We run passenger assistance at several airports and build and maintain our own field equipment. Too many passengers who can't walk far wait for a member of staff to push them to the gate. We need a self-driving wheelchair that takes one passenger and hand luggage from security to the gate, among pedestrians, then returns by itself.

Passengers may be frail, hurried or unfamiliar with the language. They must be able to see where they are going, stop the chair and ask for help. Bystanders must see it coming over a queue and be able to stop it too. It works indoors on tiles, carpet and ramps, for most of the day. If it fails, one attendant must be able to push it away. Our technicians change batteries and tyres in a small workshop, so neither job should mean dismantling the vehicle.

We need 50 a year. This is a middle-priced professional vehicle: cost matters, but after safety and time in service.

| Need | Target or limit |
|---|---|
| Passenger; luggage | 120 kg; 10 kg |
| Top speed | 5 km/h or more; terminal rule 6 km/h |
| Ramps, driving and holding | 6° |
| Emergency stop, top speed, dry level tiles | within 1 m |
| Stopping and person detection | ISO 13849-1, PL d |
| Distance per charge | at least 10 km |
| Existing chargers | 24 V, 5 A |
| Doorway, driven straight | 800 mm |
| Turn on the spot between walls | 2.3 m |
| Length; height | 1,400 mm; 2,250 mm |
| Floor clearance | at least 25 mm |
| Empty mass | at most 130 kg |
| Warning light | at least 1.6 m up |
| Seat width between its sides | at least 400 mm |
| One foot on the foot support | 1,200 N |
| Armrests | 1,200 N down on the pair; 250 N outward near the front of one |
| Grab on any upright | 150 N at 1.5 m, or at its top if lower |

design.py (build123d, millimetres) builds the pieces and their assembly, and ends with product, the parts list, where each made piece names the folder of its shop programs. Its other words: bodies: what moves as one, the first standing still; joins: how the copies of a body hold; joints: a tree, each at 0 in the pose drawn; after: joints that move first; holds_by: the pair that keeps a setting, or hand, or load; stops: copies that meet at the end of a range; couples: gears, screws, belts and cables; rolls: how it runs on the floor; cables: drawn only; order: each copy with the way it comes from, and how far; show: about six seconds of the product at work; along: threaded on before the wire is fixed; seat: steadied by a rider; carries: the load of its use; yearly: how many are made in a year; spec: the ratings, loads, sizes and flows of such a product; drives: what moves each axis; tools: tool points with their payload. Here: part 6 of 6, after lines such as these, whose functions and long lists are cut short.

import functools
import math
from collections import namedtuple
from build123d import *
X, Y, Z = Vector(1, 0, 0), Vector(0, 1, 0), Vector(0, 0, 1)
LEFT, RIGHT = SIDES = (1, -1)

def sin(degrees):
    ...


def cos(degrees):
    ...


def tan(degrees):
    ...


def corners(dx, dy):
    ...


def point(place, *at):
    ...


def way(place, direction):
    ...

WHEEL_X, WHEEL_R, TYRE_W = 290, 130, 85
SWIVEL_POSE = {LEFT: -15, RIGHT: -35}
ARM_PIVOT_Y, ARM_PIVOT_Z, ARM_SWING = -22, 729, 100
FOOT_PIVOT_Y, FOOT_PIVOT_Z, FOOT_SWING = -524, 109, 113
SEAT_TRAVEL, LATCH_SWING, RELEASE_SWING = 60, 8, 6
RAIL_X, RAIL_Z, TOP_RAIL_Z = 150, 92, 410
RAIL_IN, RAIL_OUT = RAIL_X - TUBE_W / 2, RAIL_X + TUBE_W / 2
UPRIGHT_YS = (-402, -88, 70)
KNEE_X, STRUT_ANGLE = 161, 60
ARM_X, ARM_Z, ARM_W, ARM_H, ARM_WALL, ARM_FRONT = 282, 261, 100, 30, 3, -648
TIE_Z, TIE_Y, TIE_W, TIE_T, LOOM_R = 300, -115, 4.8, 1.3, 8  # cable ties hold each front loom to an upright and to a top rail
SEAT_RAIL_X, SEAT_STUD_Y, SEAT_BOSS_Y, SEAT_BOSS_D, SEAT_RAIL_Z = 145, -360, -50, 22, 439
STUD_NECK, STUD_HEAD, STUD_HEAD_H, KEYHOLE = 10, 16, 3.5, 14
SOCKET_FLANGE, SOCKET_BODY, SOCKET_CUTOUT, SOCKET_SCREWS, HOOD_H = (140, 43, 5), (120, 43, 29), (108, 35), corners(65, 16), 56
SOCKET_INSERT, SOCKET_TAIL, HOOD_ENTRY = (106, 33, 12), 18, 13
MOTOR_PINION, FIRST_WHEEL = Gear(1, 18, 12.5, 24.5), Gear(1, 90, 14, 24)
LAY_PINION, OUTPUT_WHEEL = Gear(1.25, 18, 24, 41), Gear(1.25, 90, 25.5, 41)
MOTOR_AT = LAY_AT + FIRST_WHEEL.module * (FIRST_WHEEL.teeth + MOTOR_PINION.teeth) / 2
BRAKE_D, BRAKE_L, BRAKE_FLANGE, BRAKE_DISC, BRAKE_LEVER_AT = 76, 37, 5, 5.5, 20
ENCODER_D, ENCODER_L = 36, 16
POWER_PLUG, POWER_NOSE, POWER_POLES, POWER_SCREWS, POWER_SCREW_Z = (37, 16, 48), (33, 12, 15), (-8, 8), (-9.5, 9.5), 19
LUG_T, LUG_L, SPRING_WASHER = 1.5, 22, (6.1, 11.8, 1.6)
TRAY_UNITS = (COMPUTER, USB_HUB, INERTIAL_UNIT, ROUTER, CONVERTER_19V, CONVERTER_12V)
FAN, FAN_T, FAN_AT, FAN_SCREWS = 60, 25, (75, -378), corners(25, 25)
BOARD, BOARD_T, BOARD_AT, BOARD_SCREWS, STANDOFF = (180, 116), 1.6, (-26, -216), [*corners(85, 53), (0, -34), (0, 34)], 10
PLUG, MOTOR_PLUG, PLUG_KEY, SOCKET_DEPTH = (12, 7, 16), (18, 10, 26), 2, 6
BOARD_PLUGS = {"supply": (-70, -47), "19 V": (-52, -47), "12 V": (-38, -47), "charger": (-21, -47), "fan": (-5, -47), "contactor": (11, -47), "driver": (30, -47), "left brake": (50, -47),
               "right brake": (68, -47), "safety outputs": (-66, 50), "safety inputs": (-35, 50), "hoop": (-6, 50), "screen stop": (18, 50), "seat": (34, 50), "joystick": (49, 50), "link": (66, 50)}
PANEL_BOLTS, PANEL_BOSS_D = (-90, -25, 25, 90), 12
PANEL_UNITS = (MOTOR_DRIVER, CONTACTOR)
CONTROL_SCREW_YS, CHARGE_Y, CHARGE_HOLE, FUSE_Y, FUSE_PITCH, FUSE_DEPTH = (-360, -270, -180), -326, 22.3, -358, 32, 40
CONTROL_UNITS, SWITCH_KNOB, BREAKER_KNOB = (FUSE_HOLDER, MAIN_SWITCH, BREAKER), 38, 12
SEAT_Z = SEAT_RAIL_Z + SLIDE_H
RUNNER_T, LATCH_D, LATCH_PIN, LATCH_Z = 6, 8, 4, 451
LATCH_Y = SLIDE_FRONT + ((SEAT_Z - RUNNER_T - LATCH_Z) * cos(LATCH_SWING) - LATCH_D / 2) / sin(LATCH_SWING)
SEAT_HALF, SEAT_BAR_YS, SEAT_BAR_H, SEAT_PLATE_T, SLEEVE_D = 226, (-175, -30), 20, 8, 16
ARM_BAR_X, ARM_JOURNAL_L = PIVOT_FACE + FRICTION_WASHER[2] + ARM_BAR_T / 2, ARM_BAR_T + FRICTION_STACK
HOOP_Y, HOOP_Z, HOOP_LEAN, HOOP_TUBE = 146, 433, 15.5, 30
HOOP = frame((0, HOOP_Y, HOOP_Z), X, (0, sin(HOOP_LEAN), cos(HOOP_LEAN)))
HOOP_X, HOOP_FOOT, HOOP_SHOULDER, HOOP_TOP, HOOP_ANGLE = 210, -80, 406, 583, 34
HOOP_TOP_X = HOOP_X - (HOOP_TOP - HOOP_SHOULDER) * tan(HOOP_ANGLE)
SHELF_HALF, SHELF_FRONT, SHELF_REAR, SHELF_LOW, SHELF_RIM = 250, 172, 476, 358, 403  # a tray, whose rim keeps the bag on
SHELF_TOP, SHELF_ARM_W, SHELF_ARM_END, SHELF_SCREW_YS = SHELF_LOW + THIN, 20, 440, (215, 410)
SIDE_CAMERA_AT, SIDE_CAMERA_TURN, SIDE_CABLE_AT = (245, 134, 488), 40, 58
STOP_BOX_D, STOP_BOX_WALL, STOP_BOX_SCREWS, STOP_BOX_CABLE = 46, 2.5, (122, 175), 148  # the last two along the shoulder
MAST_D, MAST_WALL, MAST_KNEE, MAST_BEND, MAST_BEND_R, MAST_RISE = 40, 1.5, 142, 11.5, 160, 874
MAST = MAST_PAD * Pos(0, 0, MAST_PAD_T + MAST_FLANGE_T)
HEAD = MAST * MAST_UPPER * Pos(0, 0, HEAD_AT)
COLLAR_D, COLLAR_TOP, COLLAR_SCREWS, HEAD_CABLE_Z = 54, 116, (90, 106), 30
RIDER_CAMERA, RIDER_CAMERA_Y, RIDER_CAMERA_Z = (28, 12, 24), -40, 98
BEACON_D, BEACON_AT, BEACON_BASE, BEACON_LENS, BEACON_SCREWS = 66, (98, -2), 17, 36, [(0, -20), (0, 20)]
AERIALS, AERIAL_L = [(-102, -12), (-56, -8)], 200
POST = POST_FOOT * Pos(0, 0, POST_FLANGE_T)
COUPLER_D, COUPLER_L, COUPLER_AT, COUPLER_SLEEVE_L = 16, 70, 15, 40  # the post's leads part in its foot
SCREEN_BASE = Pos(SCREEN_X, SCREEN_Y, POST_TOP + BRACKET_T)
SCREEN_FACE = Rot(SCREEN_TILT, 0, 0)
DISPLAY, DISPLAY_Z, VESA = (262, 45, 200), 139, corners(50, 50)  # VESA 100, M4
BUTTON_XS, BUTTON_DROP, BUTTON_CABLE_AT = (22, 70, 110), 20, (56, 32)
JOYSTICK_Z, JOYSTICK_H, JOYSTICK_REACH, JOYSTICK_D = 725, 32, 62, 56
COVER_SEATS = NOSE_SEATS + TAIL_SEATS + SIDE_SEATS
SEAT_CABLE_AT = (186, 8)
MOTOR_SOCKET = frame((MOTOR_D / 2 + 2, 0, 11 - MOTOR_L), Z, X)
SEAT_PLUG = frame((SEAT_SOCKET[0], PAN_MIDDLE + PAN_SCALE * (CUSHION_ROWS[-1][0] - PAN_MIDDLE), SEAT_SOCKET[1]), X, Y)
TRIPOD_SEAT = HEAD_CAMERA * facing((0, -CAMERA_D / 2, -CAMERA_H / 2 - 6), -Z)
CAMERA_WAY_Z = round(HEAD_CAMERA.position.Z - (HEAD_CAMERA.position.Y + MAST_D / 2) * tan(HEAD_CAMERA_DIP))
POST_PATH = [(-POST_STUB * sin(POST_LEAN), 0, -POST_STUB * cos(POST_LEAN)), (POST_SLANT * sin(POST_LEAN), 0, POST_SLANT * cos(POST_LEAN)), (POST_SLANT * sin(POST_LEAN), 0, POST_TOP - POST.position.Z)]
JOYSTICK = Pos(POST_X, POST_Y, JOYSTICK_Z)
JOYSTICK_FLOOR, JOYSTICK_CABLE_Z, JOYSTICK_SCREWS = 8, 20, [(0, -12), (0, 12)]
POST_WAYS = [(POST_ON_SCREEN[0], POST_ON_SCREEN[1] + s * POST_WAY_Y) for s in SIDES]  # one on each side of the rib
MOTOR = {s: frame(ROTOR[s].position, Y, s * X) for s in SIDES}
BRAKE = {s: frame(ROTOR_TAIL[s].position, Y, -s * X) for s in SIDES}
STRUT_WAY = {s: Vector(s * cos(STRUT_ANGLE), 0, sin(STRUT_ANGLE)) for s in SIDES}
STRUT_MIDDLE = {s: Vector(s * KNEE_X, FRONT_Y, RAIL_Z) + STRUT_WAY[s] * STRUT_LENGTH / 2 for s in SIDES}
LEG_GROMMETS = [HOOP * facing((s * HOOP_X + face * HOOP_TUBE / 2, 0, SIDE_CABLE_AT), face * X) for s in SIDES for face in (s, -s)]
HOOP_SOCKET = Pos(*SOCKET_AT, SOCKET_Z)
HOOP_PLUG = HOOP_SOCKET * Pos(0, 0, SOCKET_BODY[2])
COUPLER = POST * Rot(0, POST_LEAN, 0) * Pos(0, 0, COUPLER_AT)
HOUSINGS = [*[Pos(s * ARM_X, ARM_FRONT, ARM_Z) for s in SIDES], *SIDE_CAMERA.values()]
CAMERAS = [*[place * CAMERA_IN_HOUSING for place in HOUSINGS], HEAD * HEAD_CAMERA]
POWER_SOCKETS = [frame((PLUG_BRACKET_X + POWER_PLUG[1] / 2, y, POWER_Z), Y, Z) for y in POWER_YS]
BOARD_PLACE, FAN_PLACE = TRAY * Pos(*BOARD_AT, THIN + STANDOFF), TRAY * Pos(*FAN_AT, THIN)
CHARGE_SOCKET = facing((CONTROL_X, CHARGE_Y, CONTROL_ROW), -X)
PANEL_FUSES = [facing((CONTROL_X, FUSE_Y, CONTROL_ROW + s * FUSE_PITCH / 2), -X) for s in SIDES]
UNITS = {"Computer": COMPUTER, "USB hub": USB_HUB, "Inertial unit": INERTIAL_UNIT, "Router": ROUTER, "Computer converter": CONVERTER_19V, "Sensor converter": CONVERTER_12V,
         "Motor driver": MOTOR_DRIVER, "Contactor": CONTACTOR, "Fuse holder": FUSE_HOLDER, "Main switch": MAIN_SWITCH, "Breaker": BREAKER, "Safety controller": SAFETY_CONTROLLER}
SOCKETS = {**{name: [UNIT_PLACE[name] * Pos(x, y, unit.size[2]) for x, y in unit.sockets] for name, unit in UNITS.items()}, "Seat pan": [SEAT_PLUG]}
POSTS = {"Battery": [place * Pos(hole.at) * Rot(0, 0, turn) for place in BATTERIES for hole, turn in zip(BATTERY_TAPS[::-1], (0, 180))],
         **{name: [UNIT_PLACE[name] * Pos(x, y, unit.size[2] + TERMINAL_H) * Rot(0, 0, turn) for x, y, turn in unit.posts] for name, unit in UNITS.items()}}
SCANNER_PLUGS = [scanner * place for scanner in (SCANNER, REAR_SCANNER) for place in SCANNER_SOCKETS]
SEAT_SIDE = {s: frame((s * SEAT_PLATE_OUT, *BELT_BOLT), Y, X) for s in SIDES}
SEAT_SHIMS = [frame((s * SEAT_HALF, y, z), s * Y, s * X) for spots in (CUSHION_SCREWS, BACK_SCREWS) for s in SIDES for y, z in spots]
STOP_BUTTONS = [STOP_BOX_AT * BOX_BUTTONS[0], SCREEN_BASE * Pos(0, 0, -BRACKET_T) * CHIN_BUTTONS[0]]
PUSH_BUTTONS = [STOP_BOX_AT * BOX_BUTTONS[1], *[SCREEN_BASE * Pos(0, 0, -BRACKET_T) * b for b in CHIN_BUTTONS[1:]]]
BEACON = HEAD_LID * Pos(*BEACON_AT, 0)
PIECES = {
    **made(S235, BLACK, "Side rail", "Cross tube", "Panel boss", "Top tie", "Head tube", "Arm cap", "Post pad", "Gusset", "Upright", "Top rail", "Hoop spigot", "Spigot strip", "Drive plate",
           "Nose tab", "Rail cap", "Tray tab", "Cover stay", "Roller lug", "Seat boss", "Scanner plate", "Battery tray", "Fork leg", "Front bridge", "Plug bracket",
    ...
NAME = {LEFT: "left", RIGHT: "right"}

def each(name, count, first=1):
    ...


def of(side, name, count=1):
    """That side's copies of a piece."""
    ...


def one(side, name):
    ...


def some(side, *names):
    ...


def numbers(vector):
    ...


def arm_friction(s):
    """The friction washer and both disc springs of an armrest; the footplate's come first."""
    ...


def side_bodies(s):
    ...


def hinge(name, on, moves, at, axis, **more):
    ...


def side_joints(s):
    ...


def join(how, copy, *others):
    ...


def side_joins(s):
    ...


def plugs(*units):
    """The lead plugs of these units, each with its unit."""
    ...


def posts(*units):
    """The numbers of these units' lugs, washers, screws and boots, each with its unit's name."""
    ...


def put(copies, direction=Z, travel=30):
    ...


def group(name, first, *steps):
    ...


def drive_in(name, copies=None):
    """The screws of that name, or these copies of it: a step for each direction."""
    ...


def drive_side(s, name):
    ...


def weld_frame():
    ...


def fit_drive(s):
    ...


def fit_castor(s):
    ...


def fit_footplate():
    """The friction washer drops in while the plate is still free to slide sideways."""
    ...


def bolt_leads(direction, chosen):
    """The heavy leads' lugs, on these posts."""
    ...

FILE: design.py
def fit_electrics():
    """All heavy wiring is done dead. The control panel brings its leads with it: four click into the battery sockets, and two are bolted to the service panel through the empty bay.
    The motors' leads come with the service panel, and are plugged in. Each battery gets its leads and their plug on the bench, and is plugged in last, with breaker and main switch off."""
    on_tray, on_panel, on_control = ([name for name, unit in UNITS.items() if unit in units] for units in (TRAY_UNITS, PANEL_UNITS, CONTROL_UNITS))
    count, feeds = len(BOARD_SCREWS), [posts("Contactor")[0], posts("Motor driver")[1]]
    return [
        group("panel", "Service panel-1", put([f"{name}-1" for name in on_panel], -Y), *drive_in("Panel screw"),
              *bolt_leads(-Y, [post for post in posts(*on_panel) if post not in feeds]), put([plug for plug, _ in plugs(*on_panel)], -Y, 15)),
        put("@panel", Y, 120), put("Scanner bracket-1", Y), *drive_in("Panel bolt"), put(each("Motor plug", 2), Y, 15),
        put("Laser scanner-2", Y, 60), *drive_in("Rear scanner screw"), put(each("Scanner plug", 2, 3), -Y, 15),
        group("controls", "Control panel-1", put([f"{name}-1" for name in on_control], X), *drive_in("Control screw"), put(["Charge socket-1", "Control fuse-1", "Charge fuse-1"], -X, 55),
              put(["Panel nut-1", *each("Fuse nut", 2)], X, 50), *bolt_leads(X, posts(*on_control))),
        put("@controls", -X, 70), *drive_in("Control panel screw"), put(each("Battery socket", 2), X), *drive_in("Battery socket screw"), *bolt_leads(-Y, feeds),
        group("safety controller", "Controller plate-1", put("Safety controller-1"), *drive_in("Controller screw")),
        put("@safety controller", Z, 20), *drive_in("Controller plate screw"), put([plug for plug, _ in plugs("Safety controller")], Z, 15), put(each("Strap rod", 4)),
        *[step for k in (1, 2) for step in (group(f"battery {k}", f"Battery-{k}", *bolt_leads(Z, posts("Battery")[2 * k - 2:2 * k])), put(f"@battery {k}", Z, 400))],
        *[step for k, s in enumerate(SIDES, 1) for step in (group(f"strap {k}", one(s, "Battery strap"), put(of(s, "Strap pad", 2), -Z)), put(f"@strap {k}"))], put(each("Strap nut", 4), Z, 20),
        put(each("Tray buffer", 2)), *[put(one(s, "Pivot bush"), -s * X, 15) for s in SIDES],
        group("tray", "Electronics tray-1", put([f"{name}-1" for name in on_tray]), *drive_in("Unit screw"), put(["Fan frame-1", "Fan rotor-1"]), *drive_in("Fan screw"),
              put(each("Board standoff", count)), *drive_in("Board screw", each("Board screw", count)), put("Safety board-1"), *drive_in("Board screw", each("Board screw", count, count + 1))),
        put("@tray", Z, 170), *[step for s in SIDES for step in (put(one(s, "Tray pivot"), s * X), put(one(s, "Tray pivot nut"), -s * X, 10))], *drive_in("Tray screw"),
        put([plug for plug, _ in plugs(*on_tray)], Z, 15), put("Hoop socket-1"), *drive_in("Socket screw"), put("Socket seal-1", Z, 35),
        {"put": each("Front tie", 2) + each("Rear tie", 2), "in_place": "tied"},
        {"put": each("Battery plug", 2), "path": [[0, 0, 20], [-120, 0, 0]]},
    ]


def fit_cover():
    return [put("Body cover-1", Z, 450), put("Cover grommet-1", Z, 10), *[put(washer, way(seat, Z), 10) for washer, seat in zip(each("Cover washer", 6), COVER_SEATS)], *drive_in("Cover screw"),
            put(each("Release lever", 2), Y, 230)]


def fit_camera(k):
    ahead = way(HOUSINGS[k], -Y)
    return [group(f"camera {k + 1}", f"Camera housing-{k + 1}", put([f"Camera case-{k + 1}", f"Camera glass-{k + 1}"], ahead), *drive_in("Camera screw", each("Camera screw", 2, 2 * k + 1))),
            put(f"@camera {k + 1}", ahead, 20), *drive_in("Housing screw", each("Housing screw", 2, 2 * k + 1))]


def fit_button(copies, nut, place, reach, aside):
    return [put(copies, way(place, Z), 40), {"put": [f"Button nut-{nut}"], "path": [numbers(way(place, -Z) * reach), numbers(aside * 50)]}]


def fit_hoop():
    """Hoop, shelf and mast are built, wired and tested on the bench. Four screws and one plug hold the whole to the chair."""
    up, back = way(HOOP, Z), way(HOOP, Y)
    return [
        group("stop box", "Stop box-1", *fit_button(["Stop button-1", "Stop button head-1"], 1, STOP_BUTTONS[0], 31, back), *fit_button("Push button-1", 3, PUSH_BUTTONS[0], 17, back)),
        group("hoop", "Hoop bar-1", *[put(f"{NAME[s].title()} shoulder-1", s * X) for s in SIDES], put(each("Hoop leg", 2), -up), put("Mast pad-1", up), put(each("Shelf arm", 2), Y),
              put(each("Camera shelf", 2), -Y, 40), put(each("Shelf arm plug", 2), Y, 15), *[put(copy, way(place, Z), 10) for copy, place in zip(each("Leg grommet", 4), LEG_GROMMETS)],
              put("Shelf-1", -Z, 60), *drive_in("Shelf screw"),
              put("@stop box", back), *drive_in("Box screw"), put("Stop box lid-1", back), *drive_in("Box lid screw"), *fit_camera(2), *fit_camera(3), *fit_mast()),
        put("@hoop", up, 125), *drive_in("Hoop screw"), put("Hoop plug-1"),
    ]


def fit_mast():
    """The bare head goes on first; its leads come out through the cameras' pockets and the open underside."""
    up = way(HEAD, Z)
    return [
        group("lid", "Head lid-1", put(["Beacon base-1", "Beacon lens-1"], -up), *drive_in("Beacon screw"), put(each("Aerial", 2), -up), put(each("Aerial nut", 2), up, 15)),
        group("mast", "Mast flange-1", put("Mast-1", way(MAST, Z)), put("Mast head-1", up, 160), *drive_in("Collar screw"),
              put(["Camera case-5", "Camera glass-5"], way(CAMERAS[4], -Y), 40), put("Tripod screw-1", way(HEAD * TRIPOD_SEAT, Z), 50), put("Rider camera-1", way(HEAD, -Y), 20),
              {"put": ["@lid"], "path": [numbers(-up * 12), numbers(way(HEAD, -Y) * 75)]}, *drive_in("Head screw"), put("Mast plug-1", up, 15)),
        put("@mast", way(MAST, Z)), *drive_in("Mast screw"),
    ]


def fit_post():
    return [
        group("coupler", "Post coupler-1", put("Coupler sleeve-1", way(COUPLER, Z), 60)),
        group("post", "Post flange-1", put("Screen post-1"), put("Post rail-1", -X), put("Screen bracket-1"), put("Screen rib-1"), put("Post rail plug-1", -Z, 15), *drive_in("Rail screw"),
              put("@coupler", way(COUPLER, -Z), 100)),
        put("@post"), *[put(copy, Z, 40) for copy in each("Post screw", 4)],
        *fit_button(["Stop button-2", "Stop button head-2"], 2, STOP_BUTTONS[1], 35, -Z), *[step for k in (1, 2) for step in fit_button(f"Push button-{k + 1}", k + 3, PUSH_BUTTONS[k], 25, -Z)],
        group("screen", "Screen housing-1", put("Display-1", way(SCREEN_FACE, Y), 55), *drive_in("Display screw"), *drive_in("Lead clamp screw")),
        put("@screen", Z, 40), *drive_in("Screen screw"), put("Button cover-1", -Z, 40), *drive_in("Button cover screw"),
        group("joystick", "Joystick holder-1", put(each("Clamp insert", 2), X, 12), put(["Joystick base-1", "Joystick handle-1"]), *drive_in("Joystick screw")),
        put("@joystick", X), put("Joystick clamp-1", -X, 40), *drive_in("Clamp screw"),
    ]


def fit_seat():
    steps = [group("hatch", "Hatch lid-1", put("Hatch seal-1", -Z)), put("@hatch"),
             {"put": [*each("Slide track", 2), *each("Slide runner", 2), "Release bar-1"], "path": [[0, -KEYHOLE, 0], [0, 0, 30]]}, *drive_in("Slide screw")]
    steps += [group("seat frame", each("Seat bar", 2), put(each("Seat sleeve", 4)), *[put(one(s, name), s * X, 40) for name in ("Seat plate", "Pivot boss", "Arm cheek", "Arm stop") for s in SIDES]),
              put("@seat frame"), put(each("Seat washer", 4)), *drive_in("Seat bolt"), put(["Seat pan-1", "Seat cushion-1"], Z, 320), put(plugs("Seat pan")[0][0], Y, 15), put("Backrest-1", Z, 220),
              put(each("Seat shim", len(SEAT_SHIMS))), *drive_in("Seat screw")]
    for s in SIDES:
        washer, *discs = arm_friction(s)
        steps += [*[put(copy, s * X) for copy in (washer, *some(s, "Arm bar", "Arm shim"), *discs, one(s, "Arm washer"))], *drive_side(s, "Arm screw"),
                  put(f"{NAME[s].title()} arm pad-1", Z, 80), *drive_side(s, "Pad screw")]
    return steps + [put("Belt retractor-1", X), put("Belt buckle-1", -X), *drive_in("Belt bolt")]


# ---------------------------------------------------------------- cables
LEG_WAY_X, LOOM_X, TRAY_WAY_Y = HOOP_X + 3, RAIL_OUT + LOOM_R, -55
HOOP_SLOTS, SILL_WAY_Z, BATTERY_WAY_Z = range(-42, 43, 12), 115, 254


def cable(d, colour, *stops, on_seat=0):
    """A cable through these corners, each rounded to 3.5 diameters; the last on_seat of them ride on the seat."""
    stops = [Vector(p) for p in stops]
    bodies = ["frame"] * (len(stops) - on_seat) + ["seat"] * on_seat
    ways = [(b - a).normalized() for a, b in zip(stops, stops[1:])]
    through = [(bodies[0], stops[0], ways[0])]
    for body, corner, come, go in zip(bodies[1:], stops[1:], ways, ways[1:]):
        half = come.get_angle(go) / 2
        if half > 0.5:
            reach, bulge = 3.5 * d * tan(half), 3.5 * d * (1 / cos(half) - 1)
            through += [(body, corner - come * reach, come), *[(body, corner + (go - come).normalized() * bulge, (come + go).normalized())] * (half > 12), (body, corner + go * reach, go)]
    through.append((bodies[-1], stops[-1], ways[-1]))
    return {"d": d, "finish": f"{colour} rubber", "through": [[body, numbers(at), numbers(direction)] for body, at, direction in through]}


def plug(unit, k):
    return point(SOCKETS[unit][k], 0, 0, PLUG[2] - SOCKET_DEPTH)


def on_board(name, shift=0):
    x, y = BOARD_PLUGS[name]
    return point(BOARD_PLACE, x + shift, y, BOARD_T + 2)


def lug(unit, k):
    return point(POSTS[unit][k], LUG_L, 0, 3.5)


def ring(unit, k):
    """A light lead's ring terminal, under the same screw and boot as the heavy lug."""
    return point(POSTS[unit][k], 0, 0, 10)


def pole(k, side):
    """Where the k-th battery lead leaves its plug (side 1) or socket (0)."""
    return point(POWER_SOCKETS[k // 2], POWER_POLES[k % 2], 0, side * (2 * POWER_PLUG[2] - POWER_NOSE[2]))


def rise(at, z):
    """Up from a plug on the tray."""
    return [at, (at.X, at.Y, z)]


def drop(at, z):
    return rise(at, z)[::-1]


def across(a, b, z):
    """From one plug on the tray to another."""
    return [*rise(a, z), *drop(b, z)]


def onto_tray(points, at, z):
    """On from the last of these points, over the tray's rear edge and down into a plug."""
    return [*points, (at.X, TRAY_WAY_Y, z), *drop(at, z)]


def to_panel(at, y):
    """Backward into a plug on the service panel."""
    return [(at.X, y, at.Z), at]


def to_control(at, x):
    """Outward onto a terminal on the control panel."""
    return [(x, at.Y, at.Z), at]


def round_upright(s, z):
    """Outside the middle upright, to the tray's rear edge."""
    return [(s * (LOOM_X + 4), -115, z), (s * (LOOM_X + 4), TRAY_WAY_Y, z)]


def to_controller(k, z):
    """Forward between the battery and the left middle upright, and down into a plug of the safety controller."""
    at = plug("Safety controller", k)
    return [(115, -45, z), (115, -120, z), (at.X + 25, -135, z + 10), (at.X + 10, -150, z + 70), *drop(at, z + 70)]


def lane(k, points):
    """The k-th cable of a bundle, beside the others whichever way it runs."""
    shift = Vector([(1, 1, 1), (1, -1, -1), (-1, 1, -1), (-1, -1, 1), (0, 0, 0)][k]) * 3
    return [Vector(p) + shift for p in points]


def down_strut(s):
    """From inside a front arm, up through the tie on the front upright and back through the one on the top rail."""
    out, x, y = STRUT_MIDDLE[s], s * LOOM_X, UPRIGHT_YS[0]
    return [out + STRUT_WAY[s] * (ARM_Z - out.Z) / sin(STRUT_ANGLE), out - Y * 4, (out.X, -425, out.Z), *along_rail(s)]


def along_rail(s):
    x, y = s * LOOM_X, UPRIGHT_YS[0]
    return [(x, y, 240), (x, y, 385), (x, TIE_Y - 50, 385), (x, TIE_Y - 18, TOP_RAIL_Z), (x, TIE_Y + 18, TOP_RAIL_Z), (x, TRAY_WAY_Y, 368)]


def into_post(k):
    """Down the post to its coupler."""
    return [*lane(k, [point(POST, POST_PATH[1])]), in_coupler(k, COUPLER_L + 20), in_coupler(k, COUPLER_L)]


def in_coupler(k, z):
    return point(COUPLER, *corners(3, 3)[k], z)


def from_post(k):
    """From the coupler to the tray's rear edge; a loop of 100 in the arm lets the coupler come out."""
    return [in_coupler(k, 0), *lane(k, [point(POST, Vector(POST_PATH[0]) * (POST.position.Z - ARM_Z) / -POST_PATH[0][2]), *down_strut(RIGHT)])]


def hood_way(k):
    """Where the k-th of the hoop's eight leads, from the right, enters its plug."""
    return point(HOOP_PLUG, HOOP_SLOTS[k], SOCKET_BODY[1] / 2, HOOD_ENTRY)


def from_leg(s, k, slot):
    """Out of a leg through its inner grommet, and into the hoop's plug."""
    at, end = point(HOOP, s * (HOOP_X - 40), 0, SIDE_CABLE_AT), hood_way(slot)
    return [*lane(k, [at, *[(at.X, at.Y - 10, 450), (end.X + 20, 130, 450)] * (s == LEFT)]), end + Y * 40, end]


def down_mast(s):
    return [point(MAST, s * 4, 0, MAST_KNEE), *[point(HOOP, s * x, 0, z) for x, z in ((4, HOOP_TOP - 3), (HOOP_TOP_X, HOOP_TOP - 3), (LEG_WAY_X, HOOP_SHOULDER), (LEG_WAY_X, SIDE_CABLE_AT))]]


def from_socket(slot, at, z):
    """From under the hoop's socket to a plug on the tray."""
    start = point(HOOP_SOCKET, HOOP_SLOTS[slot], 0, -SOCKET_TAIL)
    return onto_tray(rise(start, z), at, z)


def from_encoder(s, up, y):
    """Backward out of its socket, through the slot in the brake's cap."""
    return [point(BRAKE[s], x, 0, BRAKE_L + 8) + Z * up for x in (ENCODER_D / 2 + 6, y)]


def in_head(*points):
    return [point(HEAD, p) for p in points]


def in_screen(*points):
    return [point(SCREEN_BASE, p) for p in points]

def power_cables():
    control, charge = ([point(place, 0, 0, -FUSE_DEPTH) + Y * y for y in (3, -3)] for place in PANEL_FUSES)
    charger = [point(CHARGE_SOCKET, 0, 0, -30) + Y * y for y in (-5, 5)]

    def up_to(at, z):
        return [(at.X, at.Y, z), at]

    def from_control(z):
        return [(-144, -150, z), *round_upright(RIGHT, z)]

    def battery_lead(colour, k, *over):
        return cable(7, colour, lug("Battery", k), point(POSTS["Battery"][k], LUG_L + 26, 0, 3.5), *[(x, y, BATTERY_WAY_Z) for x, y in over], *drop(pole(k, 1), BATTERY_WAY_Z))

    def socket_lead(colour, k, *onward):
        return cable(7, colour, *rise(pole(k, 0), SILL_WAY_Z), *onward)

    def motor_lead(colour, k, s, x, *over):
        """The right motor's go over its release lever."""
        start = point(MOTOR[s] * MOTOR_SOCKET, x, 0, MOTOR_PLUG[2] - SOCKET_DEPTH)
        return cable(5, colour, start, *[(start.X, 138, start.Z)] * bool(over), *over, *up_to(lug("Motor driver", k), over[-1][2] if over else start.Z))

    return [
        battery_lead("red", 0, (-28, -310)), battery_lead("black", 1, (-15, -262)), battery_lead("red", 2, (-15, -198)), battery_lead("black", 3, (-28, -150)),
        socket_lead("red", 0, (-185, -283, SILL_WAY_Z), (-185, -283, 170), *up_to(lug("Breaker", 0), 245)),
        socket_lead("black", 3, (-205, -177, SILL_WAY_Z), (-205, -200, 170), *up_to(lug("Breaker", 1), 245)),
        socket_lead("red", 2, (-180, -193, SILL_WAY_Z), (-180, -193, 170), *up_to(lug("Fuse holder", 0), 245)),
        socket_lead("black", 1, (-105, -222, SILL_WAY_Z), (-105, -45, SILL_WAY_Z), (40, 60, 129), lug("Motor driver", 1) - X * 28, lug("Motor driver", 1)),
        cable(7, "red", lug("Fuse holder", 1), lug("Main switch", 1)),
        cable(7, "red", *up_to(lug("Main switch", 0), 178)[::-1], (-157, -160, 178), (-112, -112, 178), (-112, 90, 178), *up_to(lug("Contactor", 0), 178)),
        cable(7, "red", lug("Contactor", 1), lug("Motor driver", 0)),
        motor_lead("red", 2, RIGHT, 4, (-72, 152, 268)), motor_lead("black", 3, RIGHT, -4, (-68, 144, 276)), motor_lead("black", 4, LEFT, -4), motor_lead("red", 5, LEFT, 4),
        cable(3, "red", *to_control(ring("Main switch", 0), -136)[::-1], *to_control(control[0], -136)),
        cable(3, "red", *onto_tray([*to_control(control[1], -144)[::-1], (-144, control[1].Y, 355), *from_control(355)], on_board("supply", -2), 355)),
        cable(3, "red", *to_control(ring("Main switch", 1), -132)[::-1], *to_control(charge[1], -132)),
        cable(3, "red", *to_control(charge[0], -146)[::-1], *to_control(charger[0], -146)),
        cable(3, "black", *onto_tray([*to_panel(ring("Motor driver", 1), 120)[::-1], (10, 70, 230), (0, 60, 326)], on_board("supply", 2), 326)),
        cable(5, "black", *onto_tray([*to_control(charger[1], -140)[::-1], (-140, charger[1].Y + 8, 354), *from_control(354)], on_board("charger"), 354)),
        cable(4, "black", *onto_tray([*to_panel(plug("Contactor", 0), 110)[::-1], (-6, 68, 230), (-6, 60, 332)], on_board("contactor"), 332)),
        cable(4, "black", *onto_tray([*to_panel(plug("Motor driver", 1), 110)[::-1], (10, 66, 250), (10, 60, 338)], on_board("driver"), 338)),
        *[cable(4, "black", *onto_tray([point(BRAKE[s], BRAKE_D / 2, 0, 32), (s * 48, 66, WHEEL_R + MOTOR_AT), (s * 48, 66, 322)], on_board(f"{NAME[s]} brake"), 322)) for s in SIDES],
        cable(4, "black", *across(on_board("19 V"), plug("Computer converter", 1), 332)),
        cable(4, "black", *across(on_board("12 V"), plug("Sensor converter", 0), 336)),
        cable(4, "black", *across(plug("Computer converter", 0), plug("Computer", 9), 358)),
        cable(3, "black", *across(plug("Sensor converter", 1), plug("USB hub", 3), 345)),
        cable(3, "black", *across(plug("Sensor converter", 3), plug("Router", 3), 340)),
        cable(2.5, "black", *rise(on_board("fan"), 314), (44, -277, 314), *drop(point(FAN_PLACE, -FAN / 2 + 3, FAN / 2 - 10, FAN_T), 314)),
    ]


def signal_cables():
    (post_x, front_way), (_, rear_way) = POST_WAYS
    display = [point(SCREEN_BASE * SCREEN_FACE, post_x + x, 25, DISPLAY_Z + 20 - DISPLAY[2] / 2) for x in (3, -3)]
    stop_box, box_exit = (point(STOP_BUTTONS[0], 0, 0, -depth) for depth in (32, 44))
    stop_screen, seat_plug = point(STOP_BUTTONS[1], 0, 0, -26) + X * 7.5, point(SEAT_PLUG, 0, 0, PLUG[2] - SOCKET_DEPTH)
    front_safety, front_data, rear_safety, rear_data = (point(place, 0, 0, PLUG[2] - SOCKET_DEPTH) for place in SCANNER_PLUGS)
    belt_switch = point(SEAT_SIDE[LEFT], -30, -67, 16)
    return [
        *[cable(3, "grey", *from_encoder(s, 3, 95), *to_panel(plug("Motor driver", k), 120)) for s, k in ((LEFT, 3), (RIGHT, 0))],
        *[cable(3, "yellow", *from_encoder(s, -3, 58), (s * 35, 58, z), *to_controller(k, z)) for s, k, z in ((LEFT, 4, 154), (RIGHT, 5, 146))],
        *[cable(5, "yellow", *onto_tray([*rise(plug("Safety controller", k), z), *round_upright(LEFT, z)], on_board(name), z)) for k, name, z in ((1, "safety outputs", 334), (2, "safety inputs", 328))],
        cable(3.5, "grey", *onto_tray([*rise(plug("Safety controller", 3), 352), *round_upright(LEFT, 352)], plug("USB hub", 4), 352)),
        cable(3.5, "grey", *onto_tray([*to_panel(plug("Motor driver", 2), 104)[::-1], (20, 66, 250), (20, 60, 358)], plug("Computer", 7), 358)),
        cable(3.5, "grey", *across(plug("Computer", 3), on_board("link"), 364)),
        cable(4, "blue", *across(plug("Computer", 8), plug("Router", 1), 358)),
        cable(4, "grey", *across(plug("Computer", 4), plug("USB hub", 0), 358)),
        cable(3, "grey", *across(plug("Inertial unit", 0), plug("USB hub", 2), 320)),
        cable(5, "yellow", front_safety, *[(x, y, front_safety.Z) for x, y in ((front_safety.X, -434), (110, -434), (110, -372), (160, -335))], (160, -320, 210), *drop(plug("Safety controller", 0), 210)),
        cable(4, "blue", *onto_tray([front_data, front_data + Y * 32, *lane(0, [(110, -440, 130), (LOOM_X, -432, 170), *along_rail(LEFT)])], plug("Computer", 2), 358)),
        cable(5, "yellow", rear_safety, rear_safety - Y * 22, *[(x, y, rear_safety.Z) for x, y in ((140, 228), (140, 135), (115, 100))], *to_controller(6, rear_safety.Z)),
        cable(4, "blue", *onto_tray([rear_data, rear_data - Y * 17, (-30, 233, 122), (-140, 233, 122), (-140, 150, 122), (-140, 150, 326), (-110, 90, 326)], plug("Router", 4), 326)),
        *[cable(4, "grey", *onto_tray([CAMERAS[k].position, point(HOUSINGS[k], 0, -8, 0), point(HOUSINGS[k], -s * 22, 45, 0), *lane(4, down_strut(s))], plug("Computer", socket), 366))
          for k, s, socket in ((0, LEFT, 5), (1, RIGHT, 0))],
        # on the hoop, as far as its plug
        *[cable(4, "black", CAMERAS[k].position, point(HOUSINGS[k], 0, -16, 0), *lane(way_k, [point(HOOP, s * (HOOP_X + 30), 0, SIDE_CABLE_AT)]), *from_leg(s, way_k, slot))
          for k, s, way_k, slot in ((2, LEFT, 3, 7), (3, RIGHT, 2, 0))],
        cable(4, "black", CAMERAS[4].position, *in_head((0, -30, CAMERA_WAY_Z - 4), (-3, 3, CAMERA_WAY_Z + 2)), *lane(1, down_mast(RIGHT)), *from_leg(RIGHT, 1, 1)),
        *[cable(2.8, "black", *in_head((x, y, 8), (x, y, HEAD_CABLE_Z + up), (-34, 0, HEAD_CABLE_Z + up), (-5, 0, HEAD_CABLE_Z + up)), *lane(k, down_mast(RIGHT)), *from_leg(RIGHT, k, slot))
          for (x, y), up, k, slot in zip(AERIALS, (2, -2), (0, 3), (2, 3))],
        cable(3, "black", *in_head((0, RIDER_CAMERA_Y + RIDER_CAMERA[1], RIDER_CAMERA_Z), (5, -3, RIDER_CAMERA_Z)), *lane(1, down_mast(LEFT)), *from_leg(LEFT, 1, 4)),
        cable(3, "black", BEACON.position, *in_head((*BEACON_AT, HEAD_CABLE_Z), (5, 2, HEAD_CABLE_Z)), *lane(0, down_mast(LEFT)), *from_leg(LEFT, 0, 5)),
        cable(3, "black", stop_box, box_exit, box_exit - way(HOOP, Y) * (STOP_BOX_D + HOOP_TUBE) / 2, *lane(2, down_mast(LEFT)[3:]), *from_leg(LEFT, 2, 6)),
        *[cable(1.6, "yellow", point(PUSH_BUTTONS[0], x, 0, -18), point(PUSH_BUTTONS[0], x, 0, -28), point(STOP_BUTTONS[0], x, -5, -46), point(STOP_BUTTONS[0], x, -5, -32)) for x in (-2, 2)],
        # from the hoop's socket on
        *[cable(d, colour, *from_socket(slot, end, z)) for slot, d, colour, end, z in (
            (0, 4, "grey", plug("Computer", 6), 366), (1, 4, "grey", plug("Computer", 10), 362), (2, 2.8, "black", plug("Router", 0), 346), (3, 2.8, "black", plug("Router", 2), 342),
            (4, 3, "grey", plug("USB hub", 1), 360), (6, 5, "yellow", on_board("hoop"), 350), (7, 4, "grey", plug("Computer", 11), 366))],
        # on the post, as far as its coupler, and from there on
        *[cable(d, colour, start, *in_screen((post_x + x, front_way, 22), (post_x + x, front_way, -30)), *into_post(k)) for d, colour, start, x, k in ((3.5, "black", display[0], 3, 0), (4.5, "grey", display[1], -3, 2))],
        cable(3.5, "yellow", stop_screen, stop_screen + X * 6, *in_screen((*BUTTON_CABLE_AT, -28), (*BUTTON_CABLE_AT, 24), (10, rear_way - 2, 24), (post_x, rear_way - 2, 24), (post_x, rear_way - 2, -30)), *into_post(3)),
        *[cable(1.6, "yellow", point(place, 0, y, -18), point(place, 0, y, -38 - 2 * k), point(STOP_BUTTONS[1], -5, y, -38 - 2 * k), point(STOP_BUTTONS[1], -5, y, -32))
          for k, place in enumerate(PUSH_BUTTONS[1:]) for y in (-1 - 2 * k, 1 + 2 * k)],
        cable(3, "grey", *[point(JOYSTICK, x, 0, JOYSTICK_CABLE_Z) for x in (JOYSTICK_REACH - 20, 5)], *into_post(1)),
        *[cable(d, colour, *onto_tray(from_post(k), end, z)) for k, d, colour, end, z in (
            (0, 3.5, "black", plug("Sensor converter", 2), 348), (1, 3, "grey", on_board("joystick"), 364), (2, 4.5, "grey", plug("Computer", 1), 363), (3, 3.5, "yellow", on_board("screen stop"), 345))],
        cable(3, "black", *onto_tray([(*SEAT_CABLE_AT, 376)], on_board("seat"), 368)[::-1], (*SEAT_CABLE_AT, 455), (SEAT_CABLE_AT[0], 80, 455), seat_plug + Y * 84, seat_plug, on_seat=1),
        cable(3, "black", belt_switch, belt_switch - X * 62, on_seat=2),
    ]


product = {
    "name": "Autonomous airport chair",
    "yearly": 50,
    "pieces": PIECES,
    "bodies": {
        "frame": ["Front bridge-1"],
        **side_bodies(LEFT), **side_bodies(RIGHT),
        "seat": [*[copy for s in SIDES for copy in some(s, "Slide runner", "Seat bar", "Seat plate", "Pivot boss", "Arm cheek", "Arm stop", "Arm shim", "Arm washer", "Arm screw", "Belt bolt") + arm_friction(s)],
                 plugs("Seat pan")[0][0], *each("Seat shim", 8),
                 *each("Seat sleeve", 4), *each("Seat washer", 4), *each("Seat bolt", 4), *each("Seat screw", 8), "Seat pan-1", "Seat cushion-1", "Backrest-1", "Belt retractor-1", "Belt buckle-1"],
        "release bar": ["Release bar-1"],
        "footplate": ["Footplate-1", "Foot mat-1", "Cross rib-1", *each("Foot rib", 2)],
    },
    "joins": [
        *side_joins(LEFT), *side_joins(RIGHT),
        *join("weld", "Front bridge-1", "Scanner plate-1"), *join("weld", "Side rail-2", "Plug bracket-1"),
        *join("weld", "Cross tube-1", *each("Panel boss", len(PANEL_BOLTS))), *join("weld", "Right arm-1", "Post pad-1"),
        *join("weld", "Socket plate-1", "Top tie-1", "Top rail-1"), *join("weld", "Footplate-1", "Cross rib-1"), *join("weld", "Screen bracket-1", "Screen rib-1"),
        *join("weld", "Hoop bar-1", "Mast pad-1"), *join("weld", "Mast-1", "Mast flange-1"),
        *join("weld", "Screen post-1", "Post flange-1", "Post rail-1", "Screen bracket-1"), *join("weld", "Post rail-1", "Screen bracket-1"), *join("press", "Post rail-1", "Post rail plug-1"),
        *join("press", "Battery tray-1", *each("Clinch nut", 4)), *join("press", "Mast-1", "Mast plug-1"),
        *join("press", "Joystick holder-1", *each("Clamp insert", 2)),  # knurled, and melted in
        *[[copy, unit, "press"] for copy, unit in plugs(*SOCKETS)], *join("press", "Hoop socket-1", "Hoop plug-1"),  # latched
        *[[f"Terminal boot-{k}", f"{unit}-1", "press"] for k, unit in posts(*UNITS)], *join("press", "Coupler sleeve-1", "Screen post-1", "Post coupler-1"), *join("glue", "Socket plate-1", "Socket seal-1"),
        *join("glue", "Footplate-1", "Foot mat-1"), *join("glue", "Mast head-1", "Rider camera-1"), *join("glue", "Hatch lid-1", "Hatch seal-1"), *join("snap", "Cover grommet-1", "Body cover-1"),
    ],
    "joints": [
        {"name": "seat slide", "type": "slide", "on": "frame", "moves": "seat", "at": [SEAT_RAIL_X, SEAT_BAR_YS[0], SEAT_Z - 8], "axis": [0, -1, 0], "range": [0, SEAT_TRAVEL],
         "holds_by": ["Slide track-1", "Slide runner-1"], "after": {"seat release": LATCH_SWING}},
        hinge("seat release", "seat", "release bar", (0, LATCH_Y, LATCH_Z), -X, range=[0, LATCH_SWING], holds_by="hand"),
        hinge("footplate", "frame", "footplate", (0, FOOT_PIVOT_Y, FOOT_PIVOT_Z), -X, range=[0, FOOT_SWING], holds_by=["Friction washer-1", "Foot rib-1"]),
        *side_joints(LEFT), *side_joints(RIGHT),
    ],
    "stops": [
        *[{"joint": "seat slide", "at": at, "between": ["Slide runner-1", "Slide track-1"]} for at in (0, SEAT_TRAVEL)],
        *[{"joint": "seat release", "at": at, "between": ["Release bar-1", "Slide runner-1"]} for at in (0, LATCH_SWING)],
        {"joint": "footplate", "at": 0, "between": ["Foot rib-1", "Heel stop-1"]}, {"joint": "footplate", "at": FOOT_SWING, "between": ["Foot mat-1", "Body cover-1"]},
        *[{"joint": f"{NAME[s]} armrest", "at": at, "between": some(s, "Arm bar", "Arm stop")} for s in SIDES for at in (0, ARM_SWING)],
        *[{"joint": f"{NAME[s]} release", "at": RELEASE_SWING, "between": [one(s, "Release lever"), "Service panel-1"]} for s in SIDES],
    ],
    "couples": [couple for s in SIDES for couple in (
        {"follows": f"{NAME[s]} layshaft", "drive": f"{NAME[s]} drive", "ratio": -OUTPUT_WHEEL.teeth / LAY_PINION.teeth, "between": some(s, "Layshaft", "Output wheel")},
        {"follows": f"{NAME[s]} motor", "drive": f"{NAME[s]} layshaft", "ratio": -FIRST_WHEEL.teeth / MOTOR_PINION.teeth, "between": some(s, "Motor pinion", "First wheel")})],
    # 1.1 N m x 25 x 0.92 at 19 A; the driver's limit of 45 A gives 60 N m; 3000 rpm / 25 is 5.9 km/h.
    # Loaded to 245 kg, a slope of 6 degrees asks 19 N m of each wheel, and 27 while speeding up at 0.5 m/s2; each brake holds 50.
    # Only the rear wheels brake, so their grip (0.6 on tiles) sets an emergency stop: 2.4 m/s2 on the level and 1.35 down 6 degrees, after 0.15 s for scanner, controller, relays and brakes.
    "drives": [{"joint": f"{NAME[s]} drive", "by": some(s, "Drive motor", "Motor armature"), "rated": 25, "peak": 60, "speed": 720, "brake": True} for s in SIDES],
    "tools": [{"on": "Seat cushion-1", "at": [0, -250, 568], "payload_kg": 120}, {"on": "Shelf-1", "at": [0, (SHELF_FRONT + SHELF_REAR) / 2, SHELF_TOP], "payload_kg": 10}],
    "rolls": {"along": [0, -1, 0], "wheels": [[f"{NAME[s]} {joint}", one(s, tyre)] for joint, tyre in (("drive", "Drive tyre"), ("castor", "Castor tyre")) for s in SIDES]},
    "carries": [{"on": ["Seat cushion-1"], "newtons": 1200}, {"on": ["Foot mat-1"], "newtons": 1200}, {"on": ["Left arm pad-1", "Right arm pad-1"], "newtons": 1200}, {"on": ["Shelf-1"], "newtons": 100}],
    "spec": {"grams": 100000, "volts": 24,
             "loads": [{"on": "Left arm pad-1", "newtons": 250, "way": [1, 0, 0], "at": [ARM_BAR_X, ARM_PIVOT_Y - 330, ARM_PIVOT_Z]}]},
    # 24 V traction, 90 A peak: two 12 V 40 Ah batteries, each by its own plug, in series through the 70 A breaker -> 80 A fuse -> main switch -> contactor -> motor driver; 10 mm2 leads, black back to the pack.
    #   Motor driver, 50 A a channel -> each motor's plug by two 6 mm2 leads (19 A rated, 45 A peak). Each encoder -> the safety controller by a yellow lead, which brings its 5 V, and -> the driver by a grey one.
    # 24 V control, 7 A: main switch -> 10 A panel fuse -> safety board (1.5 mm2 red and black) -> both converters; behind 1 A fan and beacon; behind 3 A the contactor's coil (0.2 A) and the brakes (0.6 A each);
    #   behind 2 A the safety controller, which feeds both scanners. Seat switch, belt switch and joystick are inputs of the board.
    # Stops, PL d, category 3. Each of these has an input of its own on the safety controller: the two tested outputs of each scanner (yellow leads), and, over the board, the two NC contacts of each stop button,
    #   on different test pulses; reset and start button; the release levers' microswitches (two more cores of each brake's lead); the charger's inhibit; the mirror contacts of both relays and the contactor.
    #   Its two tested outputs each hold one force-guided relay and one torque-off input of the driver. The relays' contacts in series feed the contactor and the brakes, so every stop opens the contactor too.
    #   Two channels that differ for 0.1 s, a foreign test pulse or a stuck mirror contact lock it out. After a stop button it starts only when reset is pressed and let go; after a field, 2 s after that is clear.
    #   The board charges the driver's capacitors through 10 ohm before it closes the contactor.
    # Fields. The controller picks each scanner's field by three pairs of opposed lines: at rest by the move that is asked, in motion by both encoders, and it stops the chair if the two disagree.
    #   Only the side that leads is guarded, so the chair backs or turns away from what stopped it, and what stands behind it doesn't bar its way forward. Beyond toe or shelf, with 0.1 m to spare:
    #   1.0 m at full speed (a stop takes 0.81); 0.65 m to 1 m/s, the limit on slopes (0.52); 0.28 m to 0.5 m/s (0.17); 0.2 m backward, and round the swept corners in a turn, to 0.3 m/s (0.08).
    #   In a doorway the computer doesn't change direction, as a castor would swing out: the chair waits until the way is clear, or calls an attendant.
    #   The computer slows the chair before anything enters a field. The foot of a 6 degree ramp, met from either side, cuts the front plane 0.35 m beyond the toe at the nearest, and is taken at 0.5 m/s.
    #   The pods shade the front scanner from 60 to 100 degrees on each side; the side depth cameras watch there, and in a turn the driver's limit is 19 A.
    #   Hemmed in all round, it creeps at 0.1 m/s without fields, for as long as the start button and the joystick are both held, 10 s at most.
    # 24 V charge, 5 A from a charger outside: socket -> 7.5 A panel fuse -> main switch's battery side, so that it charges switched off; the return runs with the inhibit core over the board.
    # 19 V, 5 A: computer converter -> computer. 12 V, 6 A: sensor converter -> USB hub, router and display.
    # 5 V by USB: computer -> five depth cameras, display, hub, and, by serial leads, motor driver and safety board; hub -> inertial unit, rider camera and the safety controller's status port.
    #   Ethernet, blue: front scanner and router -> computer, rear scanner -> router. Router -> both aerials by coaxial leads down the mast.
    # The hoop's eight leads part at the hoop plug, the post's four at its coupler, the seat's at the pan. Each is drawn in bare end first, and gets its contacts on the bench.
    "cables": power_cables() + signal_cables(),
    "order": [*weld_frame(), *fit_drive(LEFT), *fit_drive(RIGHT), *fit_footplate(), *fit_camera(0), *fit_camera(1), *fit_castor(LEFT), *fit_castor(RIGHT), *fit_electrics(), *fit_cover(),
              *fit_hoop(), *fit_seat(), *fit_post()],
    "show": [
        {"move": {"seat release": LATCH_SWING}, "seconds": 0.2},
        {"move": {"left armrest": ARM_SWING, "right armrest": ARM_SWING, "footplate": FOOT_SWING, "seat slide": SEAT_TRAVEL}, "seconds": 1.2},
        {"move": {"left armrest": 0, "right armrest": 0, "footplate": 0, "seat slide": 0}, "seconds": 1.2},
        {"move": {"seat release": 0, "roll": 120, **{f"{NAME[s]} swivel": -SWIVEL_POSE[s] for s in SIDES}}, "light": True, "seconds": 0.8},
        {"move": {"roll": 1200}, "seconds": 2},
        {"move": {"roll": 1000, **{f"{NAME[s]} swivel": 180 - SWIVEL_POSE[s] for s in SIDES}}, "seconds": 1.2},
    ],
}
